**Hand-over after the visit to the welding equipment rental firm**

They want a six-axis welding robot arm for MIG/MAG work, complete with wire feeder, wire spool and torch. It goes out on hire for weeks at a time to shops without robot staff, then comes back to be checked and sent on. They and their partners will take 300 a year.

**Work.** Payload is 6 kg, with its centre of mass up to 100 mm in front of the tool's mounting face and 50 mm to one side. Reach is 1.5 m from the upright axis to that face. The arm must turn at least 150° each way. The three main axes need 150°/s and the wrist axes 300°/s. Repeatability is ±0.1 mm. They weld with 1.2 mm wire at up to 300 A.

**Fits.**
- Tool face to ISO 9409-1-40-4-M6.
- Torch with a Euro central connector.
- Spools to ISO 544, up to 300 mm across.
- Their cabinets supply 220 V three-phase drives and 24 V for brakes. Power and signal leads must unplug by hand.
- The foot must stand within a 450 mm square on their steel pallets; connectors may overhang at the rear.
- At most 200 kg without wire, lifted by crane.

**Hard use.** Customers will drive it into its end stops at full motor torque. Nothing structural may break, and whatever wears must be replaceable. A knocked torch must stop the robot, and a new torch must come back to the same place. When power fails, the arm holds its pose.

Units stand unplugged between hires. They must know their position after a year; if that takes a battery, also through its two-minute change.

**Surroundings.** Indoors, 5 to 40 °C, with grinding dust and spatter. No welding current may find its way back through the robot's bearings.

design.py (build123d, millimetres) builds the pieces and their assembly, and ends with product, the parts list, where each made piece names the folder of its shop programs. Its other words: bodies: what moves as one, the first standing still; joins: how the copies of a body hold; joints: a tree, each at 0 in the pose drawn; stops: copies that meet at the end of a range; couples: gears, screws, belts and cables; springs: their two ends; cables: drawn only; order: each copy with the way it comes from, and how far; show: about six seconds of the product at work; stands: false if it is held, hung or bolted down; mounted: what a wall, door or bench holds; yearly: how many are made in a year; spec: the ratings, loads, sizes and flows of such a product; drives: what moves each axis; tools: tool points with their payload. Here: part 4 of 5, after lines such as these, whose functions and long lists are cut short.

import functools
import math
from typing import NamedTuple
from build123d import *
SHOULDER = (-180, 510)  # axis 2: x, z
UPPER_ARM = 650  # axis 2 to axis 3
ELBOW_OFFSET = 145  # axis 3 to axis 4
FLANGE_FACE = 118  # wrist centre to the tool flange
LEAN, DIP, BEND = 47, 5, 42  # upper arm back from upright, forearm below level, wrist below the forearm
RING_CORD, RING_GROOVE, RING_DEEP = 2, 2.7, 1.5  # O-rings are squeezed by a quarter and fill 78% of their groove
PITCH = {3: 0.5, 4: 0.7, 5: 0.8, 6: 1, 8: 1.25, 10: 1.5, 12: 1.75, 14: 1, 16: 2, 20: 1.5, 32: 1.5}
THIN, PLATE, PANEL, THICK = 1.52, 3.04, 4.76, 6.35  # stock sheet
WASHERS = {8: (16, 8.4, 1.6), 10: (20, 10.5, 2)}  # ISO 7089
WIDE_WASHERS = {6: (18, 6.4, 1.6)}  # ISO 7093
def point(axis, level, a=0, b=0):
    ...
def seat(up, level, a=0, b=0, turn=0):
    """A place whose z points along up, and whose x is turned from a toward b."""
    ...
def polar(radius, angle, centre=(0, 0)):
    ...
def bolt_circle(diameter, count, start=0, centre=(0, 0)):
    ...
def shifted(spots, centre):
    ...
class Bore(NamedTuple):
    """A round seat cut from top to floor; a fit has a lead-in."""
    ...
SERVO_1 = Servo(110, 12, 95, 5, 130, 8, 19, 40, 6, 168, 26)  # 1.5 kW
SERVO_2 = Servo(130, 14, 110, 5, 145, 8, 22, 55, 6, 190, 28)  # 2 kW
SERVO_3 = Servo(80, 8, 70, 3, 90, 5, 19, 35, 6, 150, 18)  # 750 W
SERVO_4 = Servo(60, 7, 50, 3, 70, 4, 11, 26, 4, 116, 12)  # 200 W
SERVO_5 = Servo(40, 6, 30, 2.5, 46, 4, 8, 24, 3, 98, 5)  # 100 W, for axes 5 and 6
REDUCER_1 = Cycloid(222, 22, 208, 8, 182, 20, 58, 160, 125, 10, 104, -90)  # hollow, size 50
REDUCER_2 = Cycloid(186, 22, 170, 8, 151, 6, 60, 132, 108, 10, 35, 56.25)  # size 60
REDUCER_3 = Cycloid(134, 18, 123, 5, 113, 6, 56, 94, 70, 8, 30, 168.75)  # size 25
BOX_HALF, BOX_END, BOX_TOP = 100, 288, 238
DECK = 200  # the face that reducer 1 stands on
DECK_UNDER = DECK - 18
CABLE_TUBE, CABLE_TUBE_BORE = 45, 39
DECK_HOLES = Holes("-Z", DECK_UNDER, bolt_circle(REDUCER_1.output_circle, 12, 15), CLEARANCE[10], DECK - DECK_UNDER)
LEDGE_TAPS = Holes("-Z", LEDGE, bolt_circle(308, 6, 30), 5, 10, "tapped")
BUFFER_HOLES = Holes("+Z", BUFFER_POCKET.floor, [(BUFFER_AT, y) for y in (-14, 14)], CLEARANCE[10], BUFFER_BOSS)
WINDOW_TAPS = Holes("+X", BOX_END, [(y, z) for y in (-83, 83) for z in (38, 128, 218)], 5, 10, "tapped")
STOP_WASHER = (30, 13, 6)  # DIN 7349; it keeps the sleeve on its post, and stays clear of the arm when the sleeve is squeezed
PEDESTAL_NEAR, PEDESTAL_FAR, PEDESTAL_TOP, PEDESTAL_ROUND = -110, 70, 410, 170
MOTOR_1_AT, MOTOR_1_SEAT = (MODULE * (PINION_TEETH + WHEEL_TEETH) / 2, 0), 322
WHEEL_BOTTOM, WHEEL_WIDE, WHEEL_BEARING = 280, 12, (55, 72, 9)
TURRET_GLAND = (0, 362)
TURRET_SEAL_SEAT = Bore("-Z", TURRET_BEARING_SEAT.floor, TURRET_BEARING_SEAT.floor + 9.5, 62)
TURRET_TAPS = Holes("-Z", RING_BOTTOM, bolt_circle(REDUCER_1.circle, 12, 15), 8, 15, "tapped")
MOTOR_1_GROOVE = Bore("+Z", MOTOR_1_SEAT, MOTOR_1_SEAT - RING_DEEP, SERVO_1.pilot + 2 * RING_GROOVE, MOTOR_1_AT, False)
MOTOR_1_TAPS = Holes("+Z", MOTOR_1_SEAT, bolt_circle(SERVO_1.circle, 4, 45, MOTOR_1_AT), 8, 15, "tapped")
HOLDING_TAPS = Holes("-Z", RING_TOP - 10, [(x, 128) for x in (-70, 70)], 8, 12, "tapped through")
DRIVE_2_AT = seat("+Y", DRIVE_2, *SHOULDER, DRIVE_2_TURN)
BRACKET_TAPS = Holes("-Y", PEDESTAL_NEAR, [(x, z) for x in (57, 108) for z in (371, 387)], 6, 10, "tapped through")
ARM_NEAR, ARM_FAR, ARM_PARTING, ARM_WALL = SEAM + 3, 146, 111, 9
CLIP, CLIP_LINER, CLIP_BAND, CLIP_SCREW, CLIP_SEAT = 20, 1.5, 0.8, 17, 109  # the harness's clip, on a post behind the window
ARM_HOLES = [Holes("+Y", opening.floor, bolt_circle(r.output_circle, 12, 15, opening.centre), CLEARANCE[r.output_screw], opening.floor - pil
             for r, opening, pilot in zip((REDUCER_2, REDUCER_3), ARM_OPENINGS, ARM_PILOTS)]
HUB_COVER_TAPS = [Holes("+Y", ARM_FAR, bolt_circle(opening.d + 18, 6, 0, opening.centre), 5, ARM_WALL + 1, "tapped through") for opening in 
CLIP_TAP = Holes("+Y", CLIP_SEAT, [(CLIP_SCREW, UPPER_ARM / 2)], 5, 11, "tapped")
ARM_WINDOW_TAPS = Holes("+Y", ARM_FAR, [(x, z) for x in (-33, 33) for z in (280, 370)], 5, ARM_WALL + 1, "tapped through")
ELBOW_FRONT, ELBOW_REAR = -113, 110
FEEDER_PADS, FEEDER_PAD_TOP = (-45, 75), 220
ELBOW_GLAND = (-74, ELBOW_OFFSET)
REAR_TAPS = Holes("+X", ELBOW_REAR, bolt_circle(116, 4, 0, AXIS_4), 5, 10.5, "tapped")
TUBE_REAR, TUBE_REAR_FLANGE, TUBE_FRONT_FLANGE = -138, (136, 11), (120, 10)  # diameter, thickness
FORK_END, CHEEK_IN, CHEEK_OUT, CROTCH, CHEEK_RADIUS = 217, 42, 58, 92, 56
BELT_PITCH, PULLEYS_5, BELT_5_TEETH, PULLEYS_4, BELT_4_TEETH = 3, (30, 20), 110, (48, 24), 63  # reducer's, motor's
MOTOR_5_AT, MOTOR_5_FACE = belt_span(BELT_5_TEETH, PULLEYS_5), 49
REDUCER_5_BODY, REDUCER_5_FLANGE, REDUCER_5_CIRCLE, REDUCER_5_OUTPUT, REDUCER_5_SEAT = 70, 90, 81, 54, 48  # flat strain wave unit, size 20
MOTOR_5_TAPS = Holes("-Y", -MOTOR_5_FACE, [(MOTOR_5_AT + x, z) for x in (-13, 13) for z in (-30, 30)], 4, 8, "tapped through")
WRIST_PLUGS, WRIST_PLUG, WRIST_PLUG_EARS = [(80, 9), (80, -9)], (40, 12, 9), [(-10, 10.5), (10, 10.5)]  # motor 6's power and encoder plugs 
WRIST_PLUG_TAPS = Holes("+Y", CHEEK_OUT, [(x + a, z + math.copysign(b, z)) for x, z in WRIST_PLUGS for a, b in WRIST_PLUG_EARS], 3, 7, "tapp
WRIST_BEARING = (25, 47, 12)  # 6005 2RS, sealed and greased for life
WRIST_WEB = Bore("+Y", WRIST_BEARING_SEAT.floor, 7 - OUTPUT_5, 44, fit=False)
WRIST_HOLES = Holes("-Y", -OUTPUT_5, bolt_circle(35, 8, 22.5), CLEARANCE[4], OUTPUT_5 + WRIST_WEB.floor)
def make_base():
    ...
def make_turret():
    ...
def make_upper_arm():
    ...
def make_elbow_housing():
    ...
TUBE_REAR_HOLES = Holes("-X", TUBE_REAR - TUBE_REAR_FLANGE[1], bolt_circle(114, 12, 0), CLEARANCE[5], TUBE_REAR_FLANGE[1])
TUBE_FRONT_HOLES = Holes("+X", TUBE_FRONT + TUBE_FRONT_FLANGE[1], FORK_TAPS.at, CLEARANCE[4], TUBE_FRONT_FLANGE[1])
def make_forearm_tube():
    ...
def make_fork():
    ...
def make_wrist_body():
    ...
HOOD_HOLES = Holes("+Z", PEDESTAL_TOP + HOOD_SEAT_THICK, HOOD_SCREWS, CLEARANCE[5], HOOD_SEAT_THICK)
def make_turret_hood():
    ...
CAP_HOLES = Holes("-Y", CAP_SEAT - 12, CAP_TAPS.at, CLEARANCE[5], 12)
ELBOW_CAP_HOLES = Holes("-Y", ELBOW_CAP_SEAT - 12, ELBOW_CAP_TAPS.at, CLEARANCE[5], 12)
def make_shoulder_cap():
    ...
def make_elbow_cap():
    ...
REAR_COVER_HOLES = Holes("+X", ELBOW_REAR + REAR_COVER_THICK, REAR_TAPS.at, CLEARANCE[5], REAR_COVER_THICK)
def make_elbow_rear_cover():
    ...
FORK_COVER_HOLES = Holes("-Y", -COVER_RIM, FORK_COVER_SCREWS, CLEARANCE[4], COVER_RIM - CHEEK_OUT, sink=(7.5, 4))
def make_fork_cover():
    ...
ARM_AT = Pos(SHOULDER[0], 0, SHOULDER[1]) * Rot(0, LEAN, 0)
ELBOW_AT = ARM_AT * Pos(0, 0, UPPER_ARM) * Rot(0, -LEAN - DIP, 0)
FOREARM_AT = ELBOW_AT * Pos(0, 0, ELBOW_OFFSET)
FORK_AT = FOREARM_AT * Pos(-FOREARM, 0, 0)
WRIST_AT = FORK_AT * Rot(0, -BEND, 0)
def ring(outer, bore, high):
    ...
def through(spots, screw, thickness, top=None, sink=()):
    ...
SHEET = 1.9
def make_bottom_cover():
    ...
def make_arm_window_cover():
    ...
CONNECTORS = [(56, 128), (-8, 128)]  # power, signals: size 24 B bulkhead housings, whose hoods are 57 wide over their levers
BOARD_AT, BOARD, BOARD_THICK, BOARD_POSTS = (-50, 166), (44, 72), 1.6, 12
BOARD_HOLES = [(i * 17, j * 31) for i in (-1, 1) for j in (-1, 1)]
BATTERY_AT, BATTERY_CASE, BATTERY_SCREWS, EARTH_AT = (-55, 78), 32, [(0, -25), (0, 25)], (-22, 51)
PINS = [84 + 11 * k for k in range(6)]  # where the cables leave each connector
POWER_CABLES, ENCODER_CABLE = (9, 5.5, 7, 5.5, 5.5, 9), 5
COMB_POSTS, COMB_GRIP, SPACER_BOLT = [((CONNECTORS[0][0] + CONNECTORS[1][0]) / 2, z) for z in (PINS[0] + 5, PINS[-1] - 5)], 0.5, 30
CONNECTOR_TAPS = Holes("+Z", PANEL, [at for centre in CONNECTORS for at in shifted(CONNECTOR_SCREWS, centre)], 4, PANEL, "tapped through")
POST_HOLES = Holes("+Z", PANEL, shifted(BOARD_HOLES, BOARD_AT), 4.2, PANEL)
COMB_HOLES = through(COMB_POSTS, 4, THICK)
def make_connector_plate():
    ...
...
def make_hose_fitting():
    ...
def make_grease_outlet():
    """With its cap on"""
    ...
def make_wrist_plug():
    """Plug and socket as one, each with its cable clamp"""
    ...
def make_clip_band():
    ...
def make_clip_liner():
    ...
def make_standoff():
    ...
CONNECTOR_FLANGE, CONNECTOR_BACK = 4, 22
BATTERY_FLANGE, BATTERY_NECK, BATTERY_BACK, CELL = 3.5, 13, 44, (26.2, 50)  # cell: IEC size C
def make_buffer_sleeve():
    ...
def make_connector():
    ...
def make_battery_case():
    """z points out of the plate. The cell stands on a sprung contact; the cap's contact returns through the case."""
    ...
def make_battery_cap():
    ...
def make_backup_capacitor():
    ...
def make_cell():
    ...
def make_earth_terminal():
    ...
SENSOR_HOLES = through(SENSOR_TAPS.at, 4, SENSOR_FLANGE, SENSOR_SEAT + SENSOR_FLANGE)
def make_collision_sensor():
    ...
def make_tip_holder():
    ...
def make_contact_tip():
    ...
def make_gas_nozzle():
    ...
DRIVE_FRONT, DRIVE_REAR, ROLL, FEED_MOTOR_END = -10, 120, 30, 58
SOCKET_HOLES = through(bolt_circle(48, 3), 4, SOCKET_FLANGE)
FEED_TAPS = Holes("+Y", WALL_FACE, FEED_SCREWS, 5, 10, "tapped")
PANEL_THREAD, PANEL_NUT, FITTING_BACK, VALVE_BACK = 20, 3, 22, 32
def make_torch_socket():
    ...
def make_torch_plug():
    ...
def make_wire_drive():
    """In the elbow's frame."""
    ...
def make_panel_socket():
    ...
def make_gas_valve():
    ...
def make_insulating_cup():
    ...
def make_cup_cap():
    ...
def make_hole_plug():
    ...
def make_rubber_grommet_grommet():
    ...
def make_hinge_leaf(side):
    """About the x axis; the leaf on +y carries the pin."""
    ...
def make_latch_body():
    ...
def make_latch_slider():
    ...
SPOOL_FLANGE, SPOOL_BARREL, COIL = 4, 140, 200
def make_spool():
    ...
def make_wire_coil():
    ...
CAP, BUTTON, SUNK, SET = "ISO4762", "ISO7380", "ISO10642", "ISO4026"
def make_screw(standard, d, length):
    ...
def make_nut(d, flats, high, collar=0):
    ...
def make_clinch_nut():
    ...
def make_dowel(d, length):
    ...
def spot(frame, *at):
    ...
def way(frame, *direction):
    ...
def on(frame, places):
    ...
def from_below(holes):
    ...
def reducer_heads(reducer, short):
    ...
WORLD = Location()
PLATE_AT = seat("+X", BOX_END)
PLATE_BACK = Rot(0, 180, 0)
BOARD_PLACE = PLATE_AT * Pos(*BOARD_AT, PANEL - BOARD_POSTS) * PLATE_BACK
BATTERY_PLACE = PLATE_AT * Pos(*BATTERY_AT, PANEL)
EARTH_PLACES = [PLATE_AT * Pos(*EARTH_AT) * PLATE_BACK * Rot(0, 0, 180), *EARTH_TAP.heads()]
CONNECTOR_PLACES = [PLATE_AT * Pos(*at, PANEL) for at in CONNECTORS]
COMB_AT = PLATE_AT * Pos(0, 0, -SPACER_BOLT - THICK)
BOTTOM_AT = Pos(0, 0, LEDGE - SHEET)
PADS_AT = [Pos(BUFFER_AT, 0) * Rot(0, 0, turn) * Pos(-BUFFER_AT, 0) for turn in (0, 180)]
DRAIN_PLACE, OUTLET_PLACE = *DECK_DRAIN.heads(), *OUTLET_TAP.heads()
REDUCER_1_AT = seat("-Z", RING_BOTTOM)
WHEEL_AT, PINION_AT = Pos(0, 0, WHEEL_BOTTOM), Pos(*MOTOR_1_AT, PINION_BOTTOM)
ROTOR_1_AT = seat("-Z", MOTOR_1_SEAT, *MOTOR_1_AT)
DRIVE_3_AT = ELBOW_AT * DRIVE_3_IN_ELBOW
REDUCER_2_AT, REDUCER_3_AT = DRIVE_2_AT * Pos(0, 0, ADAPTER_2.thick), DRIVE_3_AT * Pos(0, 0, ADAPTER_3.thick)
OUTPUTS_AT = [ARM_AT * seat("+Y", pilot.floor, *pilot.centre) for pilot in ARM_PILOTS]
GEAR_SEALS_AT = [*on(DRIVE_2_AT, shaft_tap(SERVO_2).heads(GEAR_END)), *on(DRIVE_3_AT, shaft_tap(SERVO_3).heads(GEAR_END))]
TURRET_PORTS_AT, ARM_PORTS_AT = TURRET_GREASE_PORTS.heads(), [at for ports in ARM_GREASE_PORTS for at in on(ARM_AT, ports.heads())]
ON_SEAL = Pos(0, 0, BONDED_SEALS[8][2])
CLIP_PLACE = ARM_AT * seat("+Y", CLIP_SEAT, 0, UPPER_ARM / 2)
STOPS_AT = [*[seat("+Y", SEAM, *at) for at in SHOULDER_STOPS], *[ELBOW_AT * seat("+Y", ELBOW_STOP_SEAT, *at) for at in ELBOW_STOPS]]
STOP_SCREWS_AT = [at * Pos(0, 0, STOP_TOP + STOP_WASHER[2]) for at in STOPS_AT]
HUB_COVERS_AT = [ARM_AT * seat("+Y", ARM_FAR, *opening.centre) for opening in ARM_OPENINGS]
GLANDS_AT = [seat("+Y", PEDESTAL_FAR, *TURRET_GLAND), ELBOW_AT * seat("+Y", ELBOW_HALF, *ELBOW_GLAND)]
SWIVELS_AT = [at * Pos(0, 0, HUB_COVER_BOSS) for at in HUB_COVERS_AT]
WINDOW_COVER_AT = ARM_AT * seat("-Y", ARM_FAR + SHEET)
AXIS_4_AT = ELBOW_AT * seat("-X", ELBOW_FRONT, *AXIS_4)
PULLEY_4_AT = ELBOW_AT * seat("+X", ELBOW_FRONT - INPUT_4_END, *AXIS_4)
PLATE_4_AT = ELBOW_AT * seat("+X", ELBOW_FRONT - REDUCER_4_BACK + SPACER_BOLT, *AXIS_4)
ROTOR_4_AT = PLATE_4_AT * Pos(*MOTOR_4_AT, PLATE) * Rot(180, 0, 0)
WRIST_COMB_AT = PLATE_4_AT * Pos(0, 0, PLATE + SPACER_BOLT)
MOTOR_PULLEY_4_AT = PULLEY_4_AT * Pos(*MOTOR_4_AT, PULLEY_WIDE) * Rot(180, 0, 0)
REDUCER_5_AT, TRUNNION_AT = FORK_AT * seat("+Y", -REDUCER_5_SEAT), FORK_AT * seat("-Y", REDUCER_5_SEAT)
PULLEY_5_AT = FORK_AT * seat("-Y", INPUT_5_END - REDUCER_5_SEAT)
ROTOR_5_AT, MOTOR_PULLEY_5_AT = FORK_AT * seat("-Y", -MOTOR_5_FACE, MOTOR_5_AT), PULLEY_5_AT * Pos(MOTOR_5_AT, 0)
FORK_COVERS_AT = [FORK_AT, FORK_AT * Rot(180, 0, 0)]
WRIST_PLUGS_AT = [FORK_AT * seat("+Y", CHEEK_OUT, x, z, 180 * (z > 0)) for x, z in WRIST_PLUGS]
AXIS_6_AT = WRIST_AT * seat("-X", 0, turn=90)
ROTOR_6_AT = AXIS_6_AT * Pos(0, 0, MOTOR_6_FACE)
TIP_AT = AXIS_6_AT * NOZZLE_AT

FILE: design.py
MOTORS = {  # the motor of each axis, and where its case stands
    1: (SERVO_1, ROTOR_1_AT * Rot(0, 0, 180)), 2: (SERVO_2, DRIVE_2_AT), 3: (SERVO_3, DRIVE_3_AT),
    4: (SERVO_4, ROTOR_4_AT), 5: (SERVO_5, ROTOR_5_AT), 6: (SERVO_5, ROTOR_6_AT * Rot(0, 0, 90)),
}
SPOOL_PLACE = seat("-Y", PEDESTAL_NEAR - THICK, *SPOOL_AT)
BRACKET_PLACE = SPOOL_PLACE * Pos(0, 0, -THICK)
POST_PLACE = SPOOL_PLACE * Pos(*POST_AT) * Rot(0, 0, CONDUIT_TURN)
WASHER, SPRING_START = WASHERS[10], HUB_FLOOR + WASHERS[10][2]

CUPS_AT = on(ELBOW_AT, FLOOR_HOLES.heads())
SOCKET_AT = ELBOW_AT * seat("-X", FEEDER_FRONT, *WIRE_LINE, 90)
CURRENT_PLACE, VALVE_AT, CONTROL_PLACE = on(ELBOW_AT, REAR_HOLES.heads())
PANEL_NUTS_AT = [*[at * Pos(0, 0, -THIN - PANEL_NUT) for at in (CURRENT_PLACE, CONTROL_PLACE)], VALVE_AT]
GROMMETS_AT = on(ELBOW_AT, WALL_HOLES[2].heads() + CONDUIT_HOLE.heads())
HINGES_AT = [ELBOW_AT * Pos(x, FEEDER_MIDDLE, FEEDER_TOP + HINGE_RISE) for x in HINGES]
LATCH_PLACE = ELBOW_AT * seat("-Y", FEEDER_NEAR, *LATCH_AT)
LIP_NUTS_AT = [ELBOW_AT * seat("-Y", CHASSIS_FAR - THIN, *at) for at in LIP_SCREWS]
SOCKET_NUTS_AT = [ELBOW_AT * seat("+X", FEEDER_FRONT + THIN, *at) for at in SOCKET_SCREWS]
WALL_NUTS_AT = [ELBOW_AT * seat("-Z", CHASSIS_TOP - THIN, *at) for at in FIXED_LEAF_SCREWS]
LID_NUTS_AT = [ELBOW_AT * seat("-Z", CHASSIS_TOP, *at) for at in LID_LEAF_SCREWS]

SCREWS = {  # the body that carries it, standard, thread, length, places
    "Bottom cover screw": ("base", CAP, 5, 10, LEDGE_TAPS.heads(SHEET)),
    "Connector plate screw": ("base", BUTTON, 5, 12, WINDOW_TAPS.heads(PANEL)),
    "Connector screw": ("base", CAP, 4, 8, on(PLATE_AT, CONNECTOR_TAPS.heads(CONNECTOR_FLANGE))),
    "Board screw": ("base", CAP, 3, 6, on(BOARD_PLACE, through(BOARD_HOLES, 3, BOARD_THICK).heads())),
    "Battery screw": ("base", CAP, 4, 8, on(BATTERY_PLACE, through(BATTERY_SCREWS, 4, BATTERY_FLANGE).heads())),
    "Earth screw": ("base", CAP, 4, 6, [at * Pos(0, 0, 1) for at in EARTH_PLACES]),
    "Comb screw": ("base", CAP, 4, 16, on(COMB_AT, from_below(COMB_HOLES))),
    "Buffer screw": ("base", CAP, 10, 40, from_below(BUFFER_HOLES)),
    "Deck screw": ("base", CAP, 10, 35, DECK_HOLES.heads()),
    "Cable tube screw": ("base", CAP, 5, 12, on(Pos(0, 0, DECK_UNDER), BASE_TUBE_HOLES.heads())),
    "Reducer 1 screw": ("turret", CAP, 8, 35, TURRET_TAPS.heads(REDUCER_1.flange_thick)),
    "Wheel screw": ("wheel 1", CAP, 5, 20, on(WHEEL_AT, WHEEL_HOLES.heads())),
    "Pinion set screw": ("rotor 1", SET, 5, 6, on(PINION_AT, PINION_TAP.heads(-0.5))),
    "Motor 1 screw": ("turret", CAP, 8, 25, MOTOR_1_TAPS.heads(SERVO_1.flange)),
    "Turret grease plug": ("turret", CAP, 8, 10, [at * ON_SEAL for at in TURRET_PORTS_AT]),
    "Turret blanking screw": ("turret", SET, 8, 10, HOLDING_TAPS.heads()),
    "Shoulder buffer screw": ("turret", CAP, 12, 70, STOP_SCREWS_AT[:2]),
    "Hood screw": ("turret", CAP, 5, 16, HOOD_HOLES.heads()),
    "Reducer 2 screw": ("turret", CAP, 8, 60, on(REDUCER_2_AT, reducer_heads(REDUCER_2, False))),
    "Adapter 2 screw": ("turret", CAP, 8, 35, on(REDUCER_2_AT, reducer_heads(REDUCER_2, True))),
    "Drain 2 plug": ("turret", SET, 8, 8, on(DRIVE_2_AT, ADAPTER_2.drain[0].heads(-0.5))),
    "Motor 2 screw": ("turret", CAP, 8, 25, on(DRIVE_2_AT, flange_holes(SERVO_2).heads())),
    "Input gear 2 screw": ("rotor 2", CAP, 6, 25, [GEAR_SEALS_AT[0] * ON_SEAL]),
    "Shoulder cap screw": ("turret", CAP, 5, 20, CAP_HOLES.heads()),
    "Lower hub screw": ("upper arm", CAP, 10, 30, on(ARM_AT, ARM_HOLES[0].heads(WASHERS[10][2]))),
    "Upper hub screw": ("upper arm", CAP, 8, 25, on(ARM_AT, ARM_HOLES[1].heads(WASHERS[8][2]))),
    "Arm grease plug": ("upper arm", CAP, 8, 10, [at * ON_SEAL for at in ARM_PORTS_AT]),
    "Clip screw": ("upper arm", CAP, 5, 10, on(ARM_AT, CLIP_TAP.heads(CLIP_LEGS))),
    "Hub cover screw": ("upper arm", CAP, 5, 12, [at for taps in HUB_COVER_TAPS for at in on(ARM_AT, taps.heads(HUB_COVER_THICK))]),
    "Window cover screw": ("upper arm", BUTTON, 5, 8, on(ARM_AT, ARM_WINDOW_TAPS.heads(SHEET))),
    "Reducer 3 screw": ("elbow", CAP, 5, 50, on(REDUCER_3_AT, reducer_heads(REDUCER_3, False))),
    "Adapter 3 screw": ("elbow", CAP, 5, 30, on(REDUCER_3_AT, reducer_heads(REDUCER_3, True))),
    "Drain 3 plug": ("elbow", SET, 8, 8, on(DRIVE_3_AT, ADAPTER_3.drain[0].heads(-0.5))),
    "Motor 3 screw": ("elbow", CAP, 5, 16, on(DRIVE_3_AT, flange_holes(SERVO_3).heads())),
    "Input gear 3 screw": ("rotor 3", CAP, 6, 25, [GEAR_SEALS_AT[1] * ON_SEAL]),
    "Elbow buffer screw": ("elbow", CAP, 12, 70, STOP_SCREWS_AT[2:]),
    "Elbow cap screw": ("elbow", CAP, 5, 20, on(ELBOW_AT, ELBOW_CAP_HOLES.heads())),
    "Rear cover screw": ("elbow", CAP, 5, 16, [ELBOW_AT * head * Pos(0, 0, THIN * (at in TAB_HOLE.at)) for at, head in zip(REAR_TAPS.at, REAR_COVER_HOLES.heads())]),
    "Reducer 4 screw": ("elbow", CAP, 4, 16, on(AXIS_4_AT, REDUCER_4_HOLES.heads())),
    "Pulley 4 screw": ("input 4", CAP, 3, 20, on(PULLEY_4_AT, PULLEY_4_HOLES.heads())),
    "Motor 4 screw": ("elbow", CAP, 4, 10, on(PLATE_4_AT, from_below(MOTOR_PLATE_4_HOLES))),
    "Motor pulley 4 set screw": ("rotor 4", SET, 3, 3, on(MOTOR_PULLEY_4_AT, hub_tap(SERVO_4).heads(-0.5))),
    "Motor plate 4 screw": ("elbow", CAP, 4, 10, on(PLATE_4_AT, through(POSTS_4, 4, PLATE).heads())),
    "Wrist comb screw": ("elbow", CAP, 4, 16, on(WRIST_COMB_AT, WRIST_COMB_HOLES.heads())),
    "Forearm hub screw": ("forearm", CAP, 4, 20, on(AXIS_4_AT, HUB_HOLES.heads())),
    "Tube rear screw": ("forearm", CAP, 5, 20, on(FOREARM_AT, TUBE_REAR_HOLES.heads())),
    "Tube front screw": ("forearm", CAP, 4, 16, on(FOREARM_AT, TUBE_FRONT_HOLES.heads())),
    "Reducer 5 screw": ("forearm", CAP, 3, 12, on(REDUCER_5_AT, FLANGE_5_HOLES.heads())),
    "Trunnion screw": ("forearm", CAP, 3, 12, on(TRUNNION_AT, FLANGE_5_HOLES.heads())),
    "Wrist plug screw": ("forearm", CAP, 3, 8, on(FORK_AT, WRIST_PLUG_TAPS.heads(2))),
    "Pulley 5 screw": ("input 5", CAP, 3, 16, on(PULLEY_5_AT, PULLEY_5_HOLES.heads())),
    "Motor 5 screw": ("forearm", CAP, 4, 8, on(ROTOR_5_AT, MOTOR_PLATE_5_HOLES.heads())),
    "Motor pulley 5 set screw": ("rotor 5", SET, 3, 3, on(MOTOR_PULLEY_5_AT, hub_tap(SERVO_5).heads(-0.5))),
    "Motor plate 5 screw": ("forearm", CAP, 4, 10, on(FORK_AT, MOTOR_5_TAPS.heads(PLATE))),
    "Near cover screw": ("forearm", CAP, 4, 10, on(FORK_COVERS_AT[0], FORK_COVER_HOLES.heads())),
    "Far cover screw": ("forearm", CAP, 4, 10, on(FORK_COVERS_AT[1], FORK_COVER_HOLES.heads())),
    "Wrist screw": ("wrist", CAP, 4, 16, on(WRIST_AT, WRIST_HOLES._replace(up="+Y", level=WRIST_WEB.floor).heads())),
    "Motor 6 screw": ("wrist", CAP, 4, 10, on(AXIS_6_AT, MOTOR_6_HOLES.heads())),
    "Reducer 6 screw": ("wrist", CAP, 4, 20, on(AXIS_6_AT, REDUCER_6_HOLES.heads())),
    "Bearing ring screw": ("wrist", CAP, 3, 6, on(AXIS_6_AT, REDUCER_6_TAPS.heads())),
    "Wave generator screw": ("rotor 6", CAP, 3, 10, [AXIS_6_AT * Pos(0, 0, GENERATOR_END)]),
    "Tool flange screw": ("tool", CAP, 4, 10, on(AXIS_6_AT, TOOL_FLANGE_HOLES.heads())),
    "Sensor adapter screw": ("tool", CAP, 6, 10, on(AXIS_6_AT, SENSOR_ADAPTER_HOLES.heads())),
    "Sensor screw": ("tool", CAP, 4, 10, on(AXIS_6_AT, SENSOR_HOLES.heads())),
    "Stem screw": ("tool", BUTTON, 6, 12, [AXIS_6_AT * Pos(0, 0, BRACKET_FRONT + WIDE_WASHERS[6][2])]),
    "Stem set screw": ("tool", SET, 6, 6, on(AXIS_6_AT, STEM_TAP.heads())),
    "Torch clamp screw": ("tool", CAP, 5, 25, on(AXIS_6_AT, CLAMP_HOLES.heads())),
    "Feeder screw": ("elbow", CAP, 6, 25, [at * Pos(0, 0, CUP_FLOOR + WIDE_WASHERS[6][2]) for at in CUPS_AT]),
    "Torch socket screw": ("elbow", BUTTON, 4, 8, on(SOCKET_AT, SOCKET_HOLES.heads())),
    "Wire drive screw": ("elbow", CAP, 5, 10, on(ELBOW_AT, FEED_TAPS.heads(THIN))),
    "Feeder cover screw": ("elbow", BUTTON, 4, 6, on(ELBOW_AT, LIP_HOLES.heads(THIN))),
    "Fixed leaf screw": ("elbow", BUTTON, 4, 8, on(ELBOW_AT, through(FIXED_LEAF_SCREWS, 4, HINGE_LEAF, FEEDER_TOP + HINGE_LEAF).heads())),
    "Lid leaf screw": ("lid", BUTTON, 4, 6, on(ELBOW_AT, through(LID_LEAF_SCREWS, 4, HINGE_LEAF, FEEDER_TOP + HINGE_LEAF).heads())),
    "Spool bracket screw": ("turret", SUNK, 6, 16, BRACKET_TAPS.heads(THICK)),
    "Post screw": ("turret", CAP, 6, 20, on(BRACKET_PLACE, from_below(BRACKET_HOLES[2]))),
    "Conduit set screw": ("turret", SET, 4, 10, on(POST_PLACE, CONDUIT_POST_HOLES[2].heads())),
    "Guard screw": ("turret", BUTTON, 4, 8, on(SPOOL_PLACE, GUARD_BACK_HOLES[0].heads())),
    "Drive pin screw": ("spool", CAP, 5, 16, on(SPOOL_PLACE, DRIVE_PIN_TAP.heads(DRIVE_PIN[2]))),
}


def screws(name):
    _, *sizes, places = SCREWS[name]
    return [place * make_screw(*sizes) for place in places]


def motor_part(make, *axes):
    return [MOTORS[axis][1] * make(MOTORS[axis][0]) for axis in axes]


if __name__ == "__main__":
    assembly = Compound(children=[
        Location() * make_base(),  # Base-1
        BOTTOM_AT * make_bottom_cover(),  # Bottom cover-1
        PLATE_AT * make_connector_plate(),  # Connector plate-1
        CONNECTOR_PLACES[0] * make_connector(),  # Power connector-1
        CONNECTOR_PLACES[1] * make_connector(),  # Signal connector-1
        *[PLATE_AT * Pos(*at, PANEL) * PLATE_BACK * ring(POST_HOLES.d, 3, BOARD_POSTS) for at in POST_HOLES.at],  # Board standoff
        BOARD_PLACE * make_battery_board(),  # Battery board-1
        BOARD_PLACE * Pos(0, 0, BOARD_THICK) * make_backup_capacitor(),  # Backup capacitor-1
        BATTERY_PLACE * make_battery_case(),  # Battery case-1
        BATTERY_PLACE * make_battery_cap(),  # Battery cap-1
        BATTERY_PLACE * make_cell(),  # Encoder cell-1
        *[at * make_earth_terminal() for at in EARTH_PLACES],  # Earth terminal
        *[PLATE_AT * Pos(*at) * PLATE_BACK * make_standoff() for at in COMB_POSTS],  # Comb standoff
        COMB_AT * make_cable_comb(),  # Cable comb-1
        Location() * make_stop_buffer(),  # Stop buffer-1
        *[at * make_stop_buffer_pad() for at in PADS_AT],  # Stop buffer pad
        DRAIN_PLACE * make_hose_fitting(),  # Drain fitting-1
        OUTLET_PLACE * make_grease_outlet(),  # Grease outlet-1
        Pos(0, 0, DECK_UNDER) * make_base_cable_tube(),  # Base cable tube-1
        REDUCER_1_AT * make_cycloid_case(REDUCER_1),  # Reducer 1 case-1
        REDUCER_1_AT * make_hollow_output(),  # Reducer 1 output-1
        REDUCER_1_AT * make_input_sleeve(),  # Reducer 1 input-1
        REDUCER_1_AT * Pos(0, 0, RING_AT) * make_o_ring(PILOT_RINGS[0]),  # O-ring 1-1
        REDUCER_1_AT * Pos(0, 0, TUBE_RING_AT) * make_o_ring(TUBE_RING),  # Tube O-ring-1
        REDUCER_1_AT * Pos(*REDUCER_1.drain_at, REDUCER_1.height + RING_CORD / 2 - RING_DEEP) * make_o_ring(DRAIN_RING),  # Drain O-ring-1
        Location() * make_turret(),  # Turret-1
        Pos(*MOTOR_1_AT, MOTOR_1_GROOVE.floor + RING_CORD / 2) * make_o_ring(SERVO_1.pilot),  # Motor O-ring-1
        *[at * ring(*BONDED_SEALS[8]) for at in TURRET_PORTS_AT],  # Turret plug seal
        WHEEL_AT * make_centre_wheel(),  # Centre wheel-1
        WHEEL_AT * Pos(0, 0, WHEEL_SHOULDER) * make_bearing_ring(WHEEL_BEARING, False, 6),  # Wheel bearing inner ring-1
        WHEEL_AT * Pos(0, 0, WHEEL_SHOULDER) * make_bearing_ring(WHEEL_BEARING, True, 6),  # Wheel bearing outer ring-1
        seat("-Z", TURRET_SEAL_SEAT.floor) * make_shaft_seal(CABLE_TUBE, TURRET_SEAL_SEAT.d, 8),  # Seal 1-1
        PINION_AT * make_pinion(),  # Pinion-1
        *motor_part(make_stator, 1),  # Motor 1 stator
        *motor_part(make_brake, 1),  # Motor 1 brake
        *motor_part(make_encoder, 1),  # Motor 1 encoder
        ROTOR_1_AT * make_rotor(SERVO_1),  # Motor 1 rotor-1
        Location() * make_turret_hood(),  # Turret hood-1
        DRIVE_2_AT * make_shoulder_adapter(),  # Shoulder adapter-1
        DRIVE_2_AT * Pos(0, 0, SEAL_SEAT) * make_shaft_seal(REDUCER_2.input, ADAPTER_2.seal, SEAL_WIDE),  # Seal 2-1
        REDUCER_2_AT * make_cycloid_case(REDUCER_2),  # Reducer 2 case-1
        OUTPUTS_AT[0] * Pos(0, 0, -REDUCER_2.height) * make_gear_output(ADAPTER_2),  # Reducer 2 output-1
        DRIVE_2_AT * make_input_gear(ADAPTER_2),  # Reducer 2 input-1
        REDUCER_2_AT * Pos(0, 0, RING_AT) * make_o_ring(PILOT_RINGS[1]),  # O-ring 2-1
        *motor_part(make_stator, 2),  # Motor 2 stator
        *motor_part(make_brake, 2),  # Motor 2 brake
        *motor_part(make_encoder, 2),  # Motor 2 encoder
        DRIVE_2_AT * make_rotor(SERVO_2),  # Motor 2 rotor-1
        Location() * make_shoulder_cap(),  # Shoulder cap-1
        ARM_AT * make_upper_arm(),  # Upper arm-1
        *[at * ring(*WASHERS[10]) for at in on(ARM_AT, ARM_HOLES[0].heads())],  # Lower hub washer
        *[at * ring(*WASHERS[8]) for at in on(ARM_AT, ARM_HOLES[1].heads())],  # Upper hub washer
        HUB_COVERS_AT[0] * make_lower_hub_cover(),  # Lower hub cover-1
        HUB_COVERS_AT[1] * make_upper_hub_cover(),  # Upper hub cover-1
        WINDOW_COVER_AT * make_arm_window_cover(),  # Arm window cover-1
        *[at * Pos(0, 0, RING_CORD / 2 - RING_DEEP) * make_o_ring(FACE_RING) for at in OUTPUTS_AT],  # Output O-ring
        *[at * ring(*BONDED_SEALS[6]) for at in GEAR_SEALS_AT],  # Input gear seal
        *[at * ring(*BONDED_SEALS[8]) for at in ARM_PORTS_AT],  # Arm plug seal
        CLIP_PLACE * make_clip_band(),  # Clip band-1
        CLIP_PLACE * make_clip_liner(),  # Clip liner-1
        *[at * make_gland_body() for at in GLANDS_AT],  # Gland body
        *[at * make_gland_seal() for at in GLANDS_AT],  # Gland seal
        *[at * make_gland_dome_nut() for at in GLANDS_AT],  # Gland dome nut
        *[at * make_swivel_gland() for at in SWIVELS_AT],  # Swivel gland
        ELBOW_AT * make_elbow_housing(),  # Elbow housing-1
        *[at * make_buffer_post() for at in STOPS_AT],  # Buffer post
        *[at * make_buffer_sleeve() for at in STOPS_AT[:2]],  # Shoulder buffer
        *[at * make_buffer_sleeve() for at in STOPS_AT[2:]],  # Elbow buffer
        *[at * Pos(0, 0, STOP_TOP) * ring(*STOP_WASHER) for at in STOPS_AT],  # Buffer washer
        DRIVE_3_AT * make_elbow_adapter(),  # Elbow adapter-1
        DRIVE_3_AT * Pos(0, 0, SEAL_SEAT) * make_shaft_seal(REDUCER_3.input, ADAPTER_3.seal, SEAL_WIDE),  # Seal 3-1
        REDUCER_3_AT * make_cycloid_case(REDUCER_3),  # Reducer 3 case-1
        OUTPUTS_AT[1] * Pos(0, 0, -REDUCER_3.height) * make_gear_output(ADAPTER_3),  # Reducer 3 output-1
        DRIVE_3_AT * make_input_gear(ADAPTER_3),  # Reducer 3 input-1
        REDUCER_3_AT * Pos(0, 0, RING_AT) * make_o_ring(PILOT_RINGS[2]),  # O-ring 3-1
        *motor_part(make_stator, 3),  # Motor 3 stator
        *motor_part(make_brake, 3),  # Motor 3 brake
        *motor_part(make_encoder, 3),  # Motor 3 encoder
        DRIVE_3_AT * make_rotor(SERVO_3),  # Motor 3 rotor-1
        ELBOW_AT * make_elbow_cap(),  # Elbow cap-1
        ELBOW_AT * make_elbow_rear_cover(),  # Elbow rear cover-1
        ELBOW_AT * make_supply_tab(),  # Supply tab-1

        AXIS_4_AT * make_reducer_4_case(),  # Reducer 4 case-1
        AXIS_4_AT * make_reducer_4_output(),  # Reducer 4 output-1
        AXIS_4_AT * make_reducer_4_input(),  # Reducer 4 input-1
        PULLEY_4_AT * make_pulley(PULLEYS_4[0], Bore("+Z", PULLEY_WIDE, 0, INPUT_4_BORE, fit=False), PULLEY_4_HOLES, shaft=INPUT_4, open_end=True),  # Pulley 4-1
        *[AXIS_4_AT * at * make_standoff() for at in POST_TAPS.heads()],  # Motor standoff
        PLATE_4_AT * make_motor_plate_4(),  # Motor plate 4-1
        *[PLATE_4_AT * Pos(*at, PLATE) * make_standoff() for at in WRIST_COMB_HOLES.at],  # Wrist comb standoff
        WRIST_COMB_AT * make_wrist_comb(),  # Wrist comb-1
        *motor_part(make_stator, 4),  # Motor 4 stator
        *motor_part(make_brake, 4),  # Motor 4 brake
        *motor_part(make_encoder, 4),  # Motor 4 encoder
        ROTOR_4_AT * make_rotor(SERVO_4),  # Motor 4 rotor-1
        MOTOR_PULLEY_4_AT * make_pulley(PULLEYS_4[1], servo=SERVO_4),  # Motor pulley 4-1
        PULLEY_4_AT * Rot(0, 0, BELT_4_TURN) * make_belt(PULLEYS_4, math.hypot(*MOTOR_4_AT)),  # Belt 4-1
        AXIS_4_AT * make_forearm_hub(),  # Forearm hub-1
        AXIS_4_AT * make_forearm_cable_guide(),  # Forearm cable guide-1
        FOREARM_AT * make_forearm_tube(),  # Forearm tube-1
        FORK_AT * make_fork(),  # Fork-1
        *[at * make_fork_cover() for at in FORK_COVERS_AT],  # Fork cover
        REDUCER_5_AT * make_reducer_5_case(),  # Reducer 5 case-1
        WRIST_AT * seat("+Y", -REDUCER_5_SEAT) * make_reducer_5_output(),  # Reducer 5 output-1
        REDUCER_5_AT * make_reducer_5_input(),  # Reducer 5 input-1
        PULLEY_5_AT * make_pulley(PULLEYS_5[0], Bore("+Z", PULLEY_WIDE, PULLEY_5_HOLES.level, INPUT_5, fit=False), PULLEY_5_HOLES, shaft=INPUT_5),  # Pulley 5-1
        ROTOR_5_AT * make_motor_plate_5(),  # Motor plate 5-1
        *motor_part(make_stator, 5, 6),  # Wrist motor stator
        *motor_part(make_brake, 5, 6),  # Wrist motor brake
        *motor_part(make_encoder, 5, 6),  # Wrist motor encoder
        *[at * make_rotor(SERVO_5) for at in (ROTOR_5_AT, ROTOR_6_AT)],  # Wrist motor rotor
        MOTOR_PULLEY_5_AT * make_pulley(PULLEYS_5[1], servo=SERVO_5),  # Motor pulley 5-1
        PULLEY_5_AT * make_belt(PULLEYS_5, MOTOR_5_AT),  # Belt 5-1
        TRUNNION_AT * make_trunnion(),  # Trunnion-1
        TRUNNION_AT * make_trunnion_liner(),  # Trunnion liner-1
        *[at * make_wrist_plug() for at in WRIST_PLUGS_AT],  # Wrist plug
        TRUNNION_AT * Pos(0, 0, TRUNNION_SHOULDER) * make_bearing_ring(WRIST_BEARING, False),  # Wrist bearing inner ring-1
        TRUNNION_AT * Pos(0, 0, TRUNNION_SHOULDER) * make_bearing_ring(WRIST_BEARING, True),  # Wrist bearing outer ring-1
        WRIST_AT * make_wrist_body(),  # Wrist body-1
        AXIS_6_AT * make_wrist_adapter(),  # Wrist adapter-1
        AXIS_6_AT * make_reducer_6_case(),  # Reducer 6 case-1
        AXIS_6_AT * make_reducer_6_output(),  # Reducer 6 output-1
        AXIS_6_AT * make_wave_generator(),  # Reducer 6 input-1
        AXIS_6_AT * make_tool_flange(),  # Tool flange-1
        AXIS_6_AT * Pos(*TOOL_PIN_HOLE.at[0], FLANGE_FACE - TOOL_PIN_HOLE.depth) * make_dowel(ISO_PIN, FLANGE_PIN_LONG),  # Flange pin-1
        AXIS_6_AT * make_sensor_adapter(),  # Sensor adapter-1
        AXIS_6_AT * make_collision_sensor(),  # Collision sensor-1
        AXIS_6_AT * make_torch_bracket(),  # Torch bracket-1
        AXIS_6_AT * Pos(0, 0, BRACKET_FRONT) * ring(*WIDE_WASHERS[6]),  # Stem washer-1
        AXIS_6_AT * TORCH_PIN_HOLE.heads(-TORCH_PIN_HOLE.depth)[0] * make_dowel(*TORCH_PIN),  # Torch pin-1
        AXIS_6_AT * make_torch_clamp(),  # Torch clamp-1
        AXIS_6_AT * Pos(TORCH_OFFSET, 0) * make_torch_body(),  # Torch body-1
        AXIS_6_AT * make_torch_neck(),  # Torch neck-1
        TIP_AT * make_tip_holder(),  # Tip holder-1
        TIP_AT * make_contact_tip(),  # Contact tip-1
        TIP_AT * make_gas_nozzle(),  # Gas nozzle-1
        ELBOW_AT * Pos(0, 0, FEEDER_PAD_TOP) * make_feeder_spacer(),  # Feeder spacer-1
        ELBOW_AT * make_feeder_chassis(),  # Feeder chassis-1
        *[at * make_insulating_cup() for at in CUPS_AT],  # Insulating cup
        *[at * Pos(0, 0, CUP_FLOOR) * ring(*WIDE_WASHERS[6]) for at in CUPS_AT],  # Feeder washer
        *[at * make_cup_cap() for at in CUPS_AT],  # Cup cap
        ELBOW_AT * make_feeder_wall(),  # Feeder wall-1
        ELBOW_AT * make_feeder_cover(),  # Feeder cover-1
        ELBOW_AT * make_feeder_lid(),  # Feeder lid-1
        *[at * make_clinch_nut() for at in LIP_NUTS_AT],  # Chassis nut
        *[at * make_clinch_nut() for at in SOCKET_NUTS_AT],  # Socket nut
        *[at * make_clinch_nut() for at in WALL_NUTS_AT],  # Wall nut
        *[at * make_clinch_nut() for at in LID_NUTS_AT],  # Lid nut
        *[at * make_hinge_leaf(1) for at in HINGES_AT],  # Hinge fixed leaf
        *[at * make_hinge_leaf(-1) for at in HINGES_AT],  # Hinge lid leaf
        LATCH_PLACE * make_latch_body(),  # Latch body-1
        LATCH_PLACE * make_latch_slider(),  # Latch slider-1
        ELBOW_AT * make_wire_drive(),  # Wire drive-1
        SOCKET_AT * make_torch_socket(),  # Torch socket-1
        SOCKET_AT * make_torch_plug(),  # Torch plug-1
        CURRENT_PLACE * make_panel_socket(),  # Current socket-1
        CONTROL_PLACE * make_panel_socket(),  # Control socket-1
        VALVE_AT * make_gas_valve(),  # Gas valve-1
        *[at * make_nut(PANEL_THREAD, 24, PANEL_NUT) for at in PANEL_NUTS_AT],  # Panel nut
        ELBOW_AT * seat("-X", FEEDER_FRONT, *BLANK_AT) * make_hole_plug(),  # Hole plug-1
        *[at * make_rubber_grommet_grommet() for at in GROMMETS_AT],  # Grommet
        BRACKET_PLACE * make_spool_bracket(),  # Spool bracket-1
        SPOOL_PLACE * make_guard_back(),  # Guard back-1
        SPOOL_PLACE * make_guard_band(),  # Guard band-1
        SPOOL_PLACE * make_spool_axle(),  # Spool axle-1
        BRACKET_PLACE * Rot(180, 0, 0) * make_nut(12, 18, 10.8, 3.6),  # Axle nut-1
        SPOOL_PLACE * Pos(0, 0, AXLE_COLLAR) * ring(50, AXLE + 0.5, BRAKE_DISC),  # Brake disc-1
        SPOOL_PLACE * make_spool_hub(),  # Spool hub-1
        SPOOL_PLACE * Pos(*DRIVE_PIN_AT, SPOOL_SEAT) * ring(*DRIVE_PIN),  # Drive pin-1
        *[SPOOL_PLACE * Pos(0, 0, z) * ring(*WASHER) for z in (HUB_FLOOR, SPRING_START + SPRING_FITTED)],  # Brake washer
        SPOOL_PLACE * Pos(0, 0, SPRING_START) * make_brake_spring(),  # Brake spring-1
        SPOOL_PLACE * Pos(0, 0, SPRING_START + SPRING_FITTED + WASHER[2]) * make_nut(10, 16, 8.4, 3),  # Brake nut-1
        SPOOL_PLACE * Pos(0, 0, SPOOL_SEAT) * make_spool(),  # Spool-1
        SPOOL_PLACE * Pos(0, 0, SPOOL_SEAT + SPOOL_FLANGE) * make_wire_coil(),  # Wire coil-1
        SPOOL_PLACE * Pos(0, 0, SPOOL_SEAT + SPOOL_WIDE) * make_spool_nut(),  # Spool nut-1
        POST_PLACE * make_conduit_post(),  # Conduit post-1
        *screws("Bottom cover screw"),  # Bottom cover screw
        *screws("Connector plate screw"),  # Connector plate screw
        *screws("Connector screw"),  # Connector screw
        *screws("Board screw"),  # Board screw
        *screws("Battery screw"),  # Battery screw
        *screws("Earth screw"),  # Earth screw
        *screws("Comb screw"),  # Comb screw
        *screws("Buffer screw"),  # Buffer screw
        *screws("Deck screw"),  # Deck screw
        *screws("Cable tube screw"),  # Cable tube screw
        *screws("Reducer 1 screw"),  # Reducer 1 screw
        *screws("Wheel screw"),  # Wheel screw
        *screws("Pinion set screw"),  # Pinion set screw
        *screws("Motor 1 screw"),  # Motor 1 screw
        *screws("Turret grease plug"),  # Turret grease plug
        *screws("Turret blanking screw"),  # Turret blanking screw
        *screws("Shoulder buffer screw"),  # Shoulder buffer screw
        *screws("Hood screw"),  # Hood screw
        *screws("Reducer 2 screw"),  # Reducer 2 screw
        *screws("Adapter 2 screw"),  # Adapter 2 screw
        *screws("Drain 2 plug"),  # Drain 2 plug
        *screws("Motor 2 screw"),  # Motor 2 screw
        *screws("Input gear 2 screw"),  # Input gear 2 screw
        *screws("Shoulder cap screw"),  # Shoulder cap screw
        *screws("Lower hub screw"),  # Lower hub screw
        *screws("Upper hub screw"),  # Upper hub screw
        *screws("Arm grease plug"),  # Arm grease plug
        *screws("Clip screw"),  # Clip screw
        *screws("Hub cover screw"),  # Hub cover screw
        *screws("Window cover screw"),  # Window cover screw
        *screws("Reducer 3 screw"),  # Reducer 3 screw
        *screws("Adapter 3 screw"),  # Adapter 3 screw
        *screws("Drain 3 plug"),  # Drain 3 plug
        *screws("Motor 3 screw"),  # Motor 3 screw
        *screws("Input gear 3 screw"),  # Input gear 3 screw
        *screws("Elbow buffer screw"),  # Elbow buffer screw
        *screws("Elbow cap screw"),  # Elbow cap screw
        *screws("Rear cover screw"),  # Rear cover screw
        *screws("Reducer 4 screw"),  # Reducer 4 screw
        *screws("Pulley 4 screw"),  # Pulley 4 screw
        *screws("Motor 4 screw"),  # Motor 4 screw
        *screws("Motor pulley 4 set screw"),  # Motor pulley 4 set screw
        *screws("Motor plate 4 screw"),  # Motor plate 4 screw
        *screws("Wrist comb screw"),  # Wrist comb screw
        *screws("Forearm hub screw"),  # Forearm hub screw
        *screws("Tube rear screw"),  # Tube rear screw
        *screws("Tube front screw"),  # Tube front screw
        *screws("Reducer 5 screw"),  # Reducer 5 screw
        *screws("Trunnion screw"),  # Trunnion screw
        *screws("Wrist plug screw"),  # Wrist plug screw
        *screws("Pulley 5 screw"),  # Pulley 5 screw
        *screws("Motor 5 screw"),  # Motor 5 screw
        *screws("Motor pulley 5 set screw"),  # Motor pulley 5 set screw
        *screws("Motor plate 5 screw"),  # Motor plate 5 screw
        *screws("Near cover screw"),  # Near cover screw
        *screws("Far cover screw"),  # Far cover screw
        *screws("Wrist screw"),  # Wrist screw
        *screws("Motor 6 screw"),  # Motor 6 screw
        *screws("Reducer 6 screw"),  # Reducer 6 screw
        *screws("Bearing ring screw"),  # Bearing ring screw
        *screws("Wave generator screw"),  # Wave generator screw
        *screws("Tool flange screw"),  # Tool flange screw
        *screws("Sensor adapter screw"),  # Sensor adapter screw
        *screws("Sensor screw"),  # Sensor screw
        *screws("Stem screw"),  # Stem screw
        *screws("Stem set screw"),  # Stem set screw
        *screws("Torch clamp screw"),  # Torch clamp screw
        *screws("Feeder screw"),  # Feeder screw
        *screws("Torch socket screw"),  # Torch socket screw
        *screws("Wire drive screw"),  # Wire drive screw
        *screws("Feeder cover screw"),  # Feeder cover screw
        *screws("Fixed leaf screw"),  # Fixed leaf screw
        *screws("Lid leaf screw"),  # Lid leaf screw
        *screws("Spool bracket screw"),  # Spool bracket screw
        *screws("Post screw"),  # Post screw
        *screws("Conduit set screw"),  # Conduit set screw
        *screws("Guard screw"),  # Guard screw
        *screws("Drive pin screw"),  # Drive pin screw
    ])


# ---------------------------------------------------------------- cables
def run(body, frame, *corners):
    """Corners (x, y, z) or (x, y, z, bend radius) of a cable's way on one body."""
    return [(body, Vector(spot(frame, *c[:3])), c[3] if len(c) > 3 else 0) for c in corners]


def legs(corners):
    return [(b[1] - a[1]).normalized() for a, b in zip(corners, corners[1:])]


def beside(corners, offset):
    """The corners of a cable that keeps its place in a bundle, from those of the bundle's middle."""
    ways, offset, moved = legs(corners), Vector(offset), []
    for (body, place, radius), into, out in zip(corners[1:], ways, ways[1:] + ways[-1:]):
        mitre = into + out
        inward = (out - into * out.dot(into)).normalized().dot(offset) if into.get_angle(out) > 1 else 0
        moved.append((body, place + offset - into * (offset.dot(mitre) / into.dot(mitre)), radius - inward))
        offset -= mitre * (2 * offset.dot(mitre) / mitre.dot(mitre))
    return moved


def cable(d, finish, corners):
    ways = legs(corners)
    stops = [(*corners[0][:2], ways[0])]
    for (body, place, radius), into, out in zip(corners[1:], ways, ways[1:]):
        leg = radius * math.tan(math.radians(into.get_angle(out) / 2))
        stops += [(body, place - into * leg, into), (body, place + out * leg, out)] if leg > 1 else [(body, place, into + out)]
    stops.append((*corners[-1][:2], ways[-1]))
    return {"d": d, "finish": finish, "through": [[body, [round(v, 2) for v in place], [round(v, 4) for v in heading.normalized()]] for body, place, heading in stops]}


def plug_entry(axis, share):
    servo, frame = MOTORS[axis]
    (inner, near, _), _, (outer, far, _), _ = (block := plug_block(servo, share))[0]
    if axis == 5:
        return Vector(spot(frame, outer, 0, (block[1] + block[2]) / 2))
    return Vector(spot(frame, (inner + outer) / 2, (near + far) / 2, block[2 if axis == 6 and share == POWER_PLUG else 1]))


# The harness is held by the combs in base and elbow, the glands on turret and elbow, the clip in the arm and the plugs. Between these it
BUNDLE_AT, BUNDLE_BEND, LOOP_BEND, ELBOW_RUN = 7, 28, 86, 40
IN_ARM, LOOP = CLIP_SEAT + CLIP_AXIS, ARM_FAR + HUB_COVER_BOSS + SWIVEL_HIGH + LOOP_BEND
SPLAY = polar(30, math.degrees(math.atan2(*ELBOW_GLAND[::-1])), ELBOW_GLAND)
TRUNK = [
    *run("turret", WORLD, (0, BUNDLE_AT, DECK), (0, BUNDLE_AT, TURRET_GLAND[1], BUNDLE_BEND), (0, LOOP, TURRET_GLAND[1], LOOP_BEND),
         (SHOULDER[0], LOOP, SHOULDER[1], LOOP_BEND)),
    *run("upper arm", ARM_AT, (0, IN_ARM, 0, BUNDLE_BEND), (0, IN_ARM, UPPER_ARM, BUNDLE_BEND)),
    *run("elbow", ELBOW_AT, (0, LOOP, 0, LOOP_BEND), (SPLAY[0], LOOP, SPLAY[1], LOOP_BEND), (ELBOW_GLAND[0], 112, ELBOW_OFFSET, LOOP_BEND),
         (ELBOW_GLAND[0], ELBOW_RUN, ELBOW_OFFSET, BUNDLE_BEND), (-20, ELBOW_RUN, ELBOW_OFFSET, 23)),
]
INSERT_END = BOX_END + PANEL - CONNECTOR_BACK
BUNDLE = [(0, 0), *bolt_circle(14.4, 7, 90)]
HARNESS = [  # from the lowest pin up: the axis, and where its power and encoder cables lie in the bundle or in the base's tube
    (2, (-12, -7), (-4, -13)), (4, 1, 7), (3, 0, 6), (5, 2, 5), (6, 3, 4), (1, (12, -7), (4, -13)),
]
WRIST_LANES = [(6, False), (5, True), (5, False), (6, True)]  # the cables in the wrist comb's slots: the axis, and whether for power
WRIST_TURN, WRIST_SWING = 70, 55


def wrist_way(lane, bend):
    """Back through the elbow's comb, the guide in axis 4 and the forearm tube."""
    slot_at, outer = WRIST_SLOTS[lane], lane in (0, 3)
    row, cluster = from_motor_4((WRIST_ROW, slot_at), (5.4 if outer else -0.4, math.copysign(2.9, slot_at)))
    return [*run("elbow", FOREARM_AT, (WRIST_TURN, *polar(WRIST_SWING, BELT_4_TURN + 180, row), bend), (WRIST_TURN, *row, bend), (-38 if outer else -30, *row, bend),
                 (-68 if outer else -66, *cluster, bend), (ELBOW_FRONT, *cluster)),
            *run("forearm", FOREARM_AT, (TUBE_REAR - 60, *cluster)), *run("forearm", FORK_AT, (280, *cluster, bend))]


def motor_cable(pin, power):
    axis, place, d = HARNESS[pin][0], HARNESS[pin][2 - power], POWER_CABLES[pin] if power else ENCODER_CABLE
    bend, end = 3.6 * d, plug_entry(axis, POWER_PLUG if power else ENCODER_PLUG)
    x, y = place if axis < 3 else shifted([BUNDLE[place]], (0, BUNDLE_AT))[0]
    row, z = CONNECTORS[not power][0], PINS[pin]
    corners = run("base", WORLD, (INSERT_END, row, z), (210, row, z, bend), (x, y, z, bend))
    if axis == 1:
        corners += run("turret", WORLD, (x, y, 340 if power else 380, bend), (end.X, end.Y, 400 if power else 412, bend), tuple(end))
    elif axis == 2:
        corners += run("turret", WORLD, (x, y, 362 + 14 * (not power), bend), (-100, -45, 366 + 14 * (not power), bend), (end.X, -48, end.Z, bend), tuple(end))
    else:
        corners += beside(TRUNK, BUNDLE[place])
        a, b, c = spot((FORK_AT if axis > 4 else ELBOW_AT).inverse(), *end)
    if axis == 3:
        corners += run("elbow", ELBOW_AT, (a, 34, 100, bend), (a, -28, 100, bend), (a, -28, c, bend), (a, b, c))
    elif axis == 4:
        corners += run("elbow", ELBOW_AT, (a - 14, b, c, bend), (a, b, c))
    elif axis > 4:
        corners += wrist_way(WRIST_LANES.index((axis, power)), bend)
        if axis == 5:
            corners += run("forearm", FORK_AT, (a + 20, b, c, bend), (a, b, c))
        else:
            a, c = WRIST_PLUGS[not power]
            corners += run("forearm", FORK_AT, (194, 12, c, bend), (142, PLUG_LINE, c, bend), (a + WRIST_PLUG[0] / 2, PLUG_LINE, c))
    return cable(d, "orange rubber" if power else "green rubber", corners)


# Motor 6's own leads come out through the trunnion and lie on its liner, one above the other, as loose spirals like a clock's spring.
# They wind and unwind as axis 5 turns: each has room for 330 degrees, of which the axis takes 260.
MOTOR_LEAD, PLUG_LINE, SPIRAL = 4, CHEEK_OUT + WRIST_PLUG[2] / 2, (22, 31)


def motor_6_lead(power):
    side, end = -1 if power else 1, plug_entry(6, POWER_PLUG if power else ENCODER_PLUG)
    level, (x, z) = 59 if power else 64.5, WRIST_PLUGS[not power]
    lead_in, sweep = (150, 732) if power else (210, 408)  # degrees to the spiral's start, and along it
    rise, place, heading = (51.5, 37, 88) if power else (55, 68, 140)  # where it climbs the liner's flare
    root = BEND + 180 * power
    start, sweep = root + side * lead_in, side * sweep
    y, steps = spot(WRIST_AT.inverse(), *end)[1], round(abs(sweep) / 60)
    stops = [("wrist", WORLD, end, way(WRIST_AT, -side, 0, 0)), ("wrist", WRIST_AT, (3 * side, y + 13.5, 0), FAR)]
    stops.append(("forearm", FORK_AT, point("Y", rise, *polar(9.8, root + side * place)), point("Y", 1, *polar(0.85, root + side * heading))))
    for k in range(steps + 1):
        angle, radius = start + sweep * k / steps, SPIRAL[0] + (SPIRAL[1] - SPIRAL[0]) * k / steps
        stops.append(("forearm", FORK_AT, point("Y", level, *polar(radius, angle)), point("Y", 0, *polar(1, angle + side * 89))))
    return hanging(MOTOR_LEAD, "orange rubber" if power else "green rubber", *stops, ("forearm", FORK_AT, (x - WRIST_PLUG[0] / 2, PLUG_LINE, z), BACK))


def sleeve(corners, *glands):
    ends = [(body, Vector(spot(gland, 0, 0, SLEEVE_SEAT)), 0) for gland, (body, _, _) in zip(glands, corners)]
    return cable(SLEEVE, "black rubber", [ends[0], *corners, ends[1]])


def hanging(d, finish, *stops):
    """A free cable through points (body, frame, place, heading)."""
    return {"d": d, "finish": finish, "through": [[body, spot(frame, *place), way(frame, *heading)] for body, frame, place, heading in stops]}


def lead(d, finish, body, frame, *corners):
    return cable(d, finish, run(body, frame, *[(*c, 3.6 * d) for c in corners]))


BOARD_PLUGS = {"battery": (0, -22), "encoders": (0, 22)}
BATTERY_PLUG = spot(BATTERY_PLACE.inverse() * BOARD_PLACE, *BOARD_PLUGS["battery"], BOARD_THICK)
EARTH_ROW, SOCKET_TUBE, INNER_END = CONNECTORS[0][0] + 12, FEEDER_FRONT + 40, FEEDER_REAR - FITTING_BACK
CONDUIT_SLOPE = 2 * math.degrees(math.atan2(CONDUIT_DROP, FEEDER_REAR - DRIVE_REAR))  # at the grommet, on one arc to the wire drive
# The wire conduit is 2 m long, for the whole ranges of axes 2 and 3. Only the post's set screw and the wire drive's coupling grip it. Its slack
CONDUIT_LOOP = [
    ("turret", WORLD, (455, -40, 725), (0.5, 0.85, -0.1)),
    ("elbow", WORLD, (715, 415, 675), (0.5, 0.85, -0.05)),
    ("elbow", WORLD, (830, 565, 820), (0.15, 0.05, 1)),
    ("elbow", WORLD, (650, 210, 1090), (-0.45, -0.85, 0.3)),
    ("elbow", WORLD, (545, 20, 1160), (-0.45, -0.8, 0.4)),
]

# ---------------------------------------------------------------- the product's lists
ORANGE = "#f7931e paint"
COUNT = {name: count for count, names in (
    (2, "Earth terminal, Comb standoff, Turret plug seal, Output O-ring, Input gear seal, Gland body, Gland seal, Gland dome nut, Swivel gland, Fork cover, Chassis nut, Hinge fixed leaf, Hinge lid leaf, Grommet, Brake washer"),
    (2, "Stop buffer pad, Shoulder buffer, Elbow buffer, Wrist plug, Wrist comb standoff"),
    (3, "Motor standoff, Socket nut, Panel nut"),
    (4, "Board standoff, Arm plug seal, Wall nut, Lid nut, Buffer post, Buffer washer, Insulating cup, Feeder washer, Cup cap"),
    (12, "Lower hub washer, Upper hub washer"),
) for name in names.split(", ")}
COUNT |= {name: len(screw[-1]) for name, screw in SCREWS.items()}


def copies(names):
    """All copies of the pieces in a list of names; a name that ends in its number is that copy alone."""
    return [copy for name in names.split(", ") for copy in ([name] if name.rpartition("-")[2].isdigit() else [f"{name}-{k + 1}" for k in range(COUNT.get(name, 1))])]


def motor(axis, parts=("stator", "brake", "encoder", "rotor")):
    return ", ".join(f"Motor {axis} {part}-1" if axis < 5 else f"Wrist motor {part}-{axis - 4}" for part in parts)


def reducer(axis):
    return f"Reducer {axis} case, Reducer {axis} output, Reducer {axis} input"


def thread(male, d, start, end, at=(0, 0)):
    return [{"male": male, "d": d, "pitch": PITCH[d], "from": (*at, start), "to": (*at, end)}]


def made(material, finish, names, threads=None):
    return {name: {"folder": name.lower().replace(" ", "_"), "material": material, "finish": finish, **({"threads": threads} if threads else {})}
            for name in names.split(", ")}


def bought(name, material, finish, grams=None, threads=None, **more):
    return {"bought": name, "material": material, "finish": finish, **({"grams": grams} if grams else {}), **({"threads": threads} if threads else {}), **more}


def servo_pieces(prefix, servo, rating, brake, grams):
    name = f"AC servo motor {servo.side} flange, 220 V, {rating}, shaft seal, 24 V brake of {brake} N m, multi-turn absolute encoder"
    return {
        f"{prefix} stator": bought(name, "aluminium 6061-T6", "black paint", round(0.62 * grams), servo.screw == 4 and flange_holes(servo).threads()),
        f"{prefix} rotor": bought(name, "steel C45", "steel", round(0.2 * grams), shaft_tap(servo).threads()),
        f"{prefix} brake": bought(name, "aluminium 6061-T6", "dark grey paint", round(0.14 * grams)),
        f"{prefix} encoder": bought(name, "PA6-GF30", "black plastic", round(0.04 * grams)),
    }


def reducer_pieces(axis, name, grams, finish="steel", case=(), output=(), gear=()):
    parts = {"case": case, "output": output, "input": gear}
    return {f"Reducer {axis} {part}": bought(name, "alloy steel 42CrMo4", finish if part == "case" else "steel", mass, [t for holes in taps for t in holes.threads()])
            for (part, taps), mass in zip(parts.items(), grams)}


def pulley(teeth, bore, servo=None, more=""):
    return bought(f"timing pulley HTD 3M, {teeth} teeth, 9 mm belt, bore {bore}{more}", "aluminium 6061-T6", "aluminium", threads=servo and hub_tap(servo).threads())


def belt(teeth):
    return bought(f"timing belt round-tooth 3 mm, 9 wide, endless, {teeth * BELT_PITCH} long, {teeth} teeth", "rubber", "black rubber", flexible=True)


def seal(*sizes):
    return bought("rotary shaft seal {} x {} x {}, type A, nbr".format(*sizes), "rubber NBR", "black rubber")


def o_ring(bore):
    return {"bought": f"ORING {bore:g}x{RING_CORD}"}


def wide_washer(size):
    outer, _, thick = WIDE_WASHERS[size]
    return bought(f"large washer ISO7093 M{size}, {outer} x {thick}, zinc steel", "mild steel S235", "zinc steel")


def bonded_seal(size):
    outer, bore, thick = BONDED_SEALS[size]
    return bought(f"bonded seal M{size}, {bore} x {outer} x {thick}, nitrile, 400 bar", "mild steel S235", "zinc steel")


def hinge(name, on_body, moves, frame, at=(0, 0, 0), axis=(0, 0, 1), limits=None, **more):
    return {"name": name, "type": "hinge", "on": on_body, "moves": moves, "at": spot(frame, *at), "axis": way(frame, *axis),
            **({"range": limits} if limits else {}), **more}


def geared(follows, axis, ratio):
    return {"follows": follows, "drive": f"axis {axis}", "ratio": ratio, "between": copies(f"Reducer {axis} input, Reducer {axis} output"), "unit": True}


def drive(axis, rated, peak, speed):
    return {"joint": f"axis {axis}", "by": copies(motor(axis, ("stator", "rotor"))), "rated": rated, "peak": peak, "speed": speed, "brake": True}


def put(names, frame=None, direction=(0, 0, 1), travel=0, **more):
    names = [names] if names[0] == "@" else copies(names)
    return {"put": names, **({"from": way(frame, *direction), "travel": travel} if travel else {}), **more}

def screwed(*names):
    return [put(name, SCREWS[name][-1][0], travel=SCREWS[name][3] + 10) for name in names]


def screwed_from_beside(name):
    """The screws between the forearm tube's flanges come in from the side."""
    *_, length, places = SCREWS[name]
    outward = [spot(FOREARM_AT.inverse(), *place.position) for place in places]
    return [put(copy, path=[way(place, 0, 0, length + 10), way(FOREARM_AT, 0, y, z)]) for copy, place, (_, y, z) in zip(copies(name), places, outward)]


def group(name, *steps):
    return {"group": name, "steps": list(steps)}


UP, DOWN, BACK, FORWARD, FAR, NEAR = (0, 0, 1), (0, 0, -1), (1, 0, 0), (-1, 0, 0), (0, 1, 0), (0, -1, 0)
CASE = ("stator", "brake", "encoder")
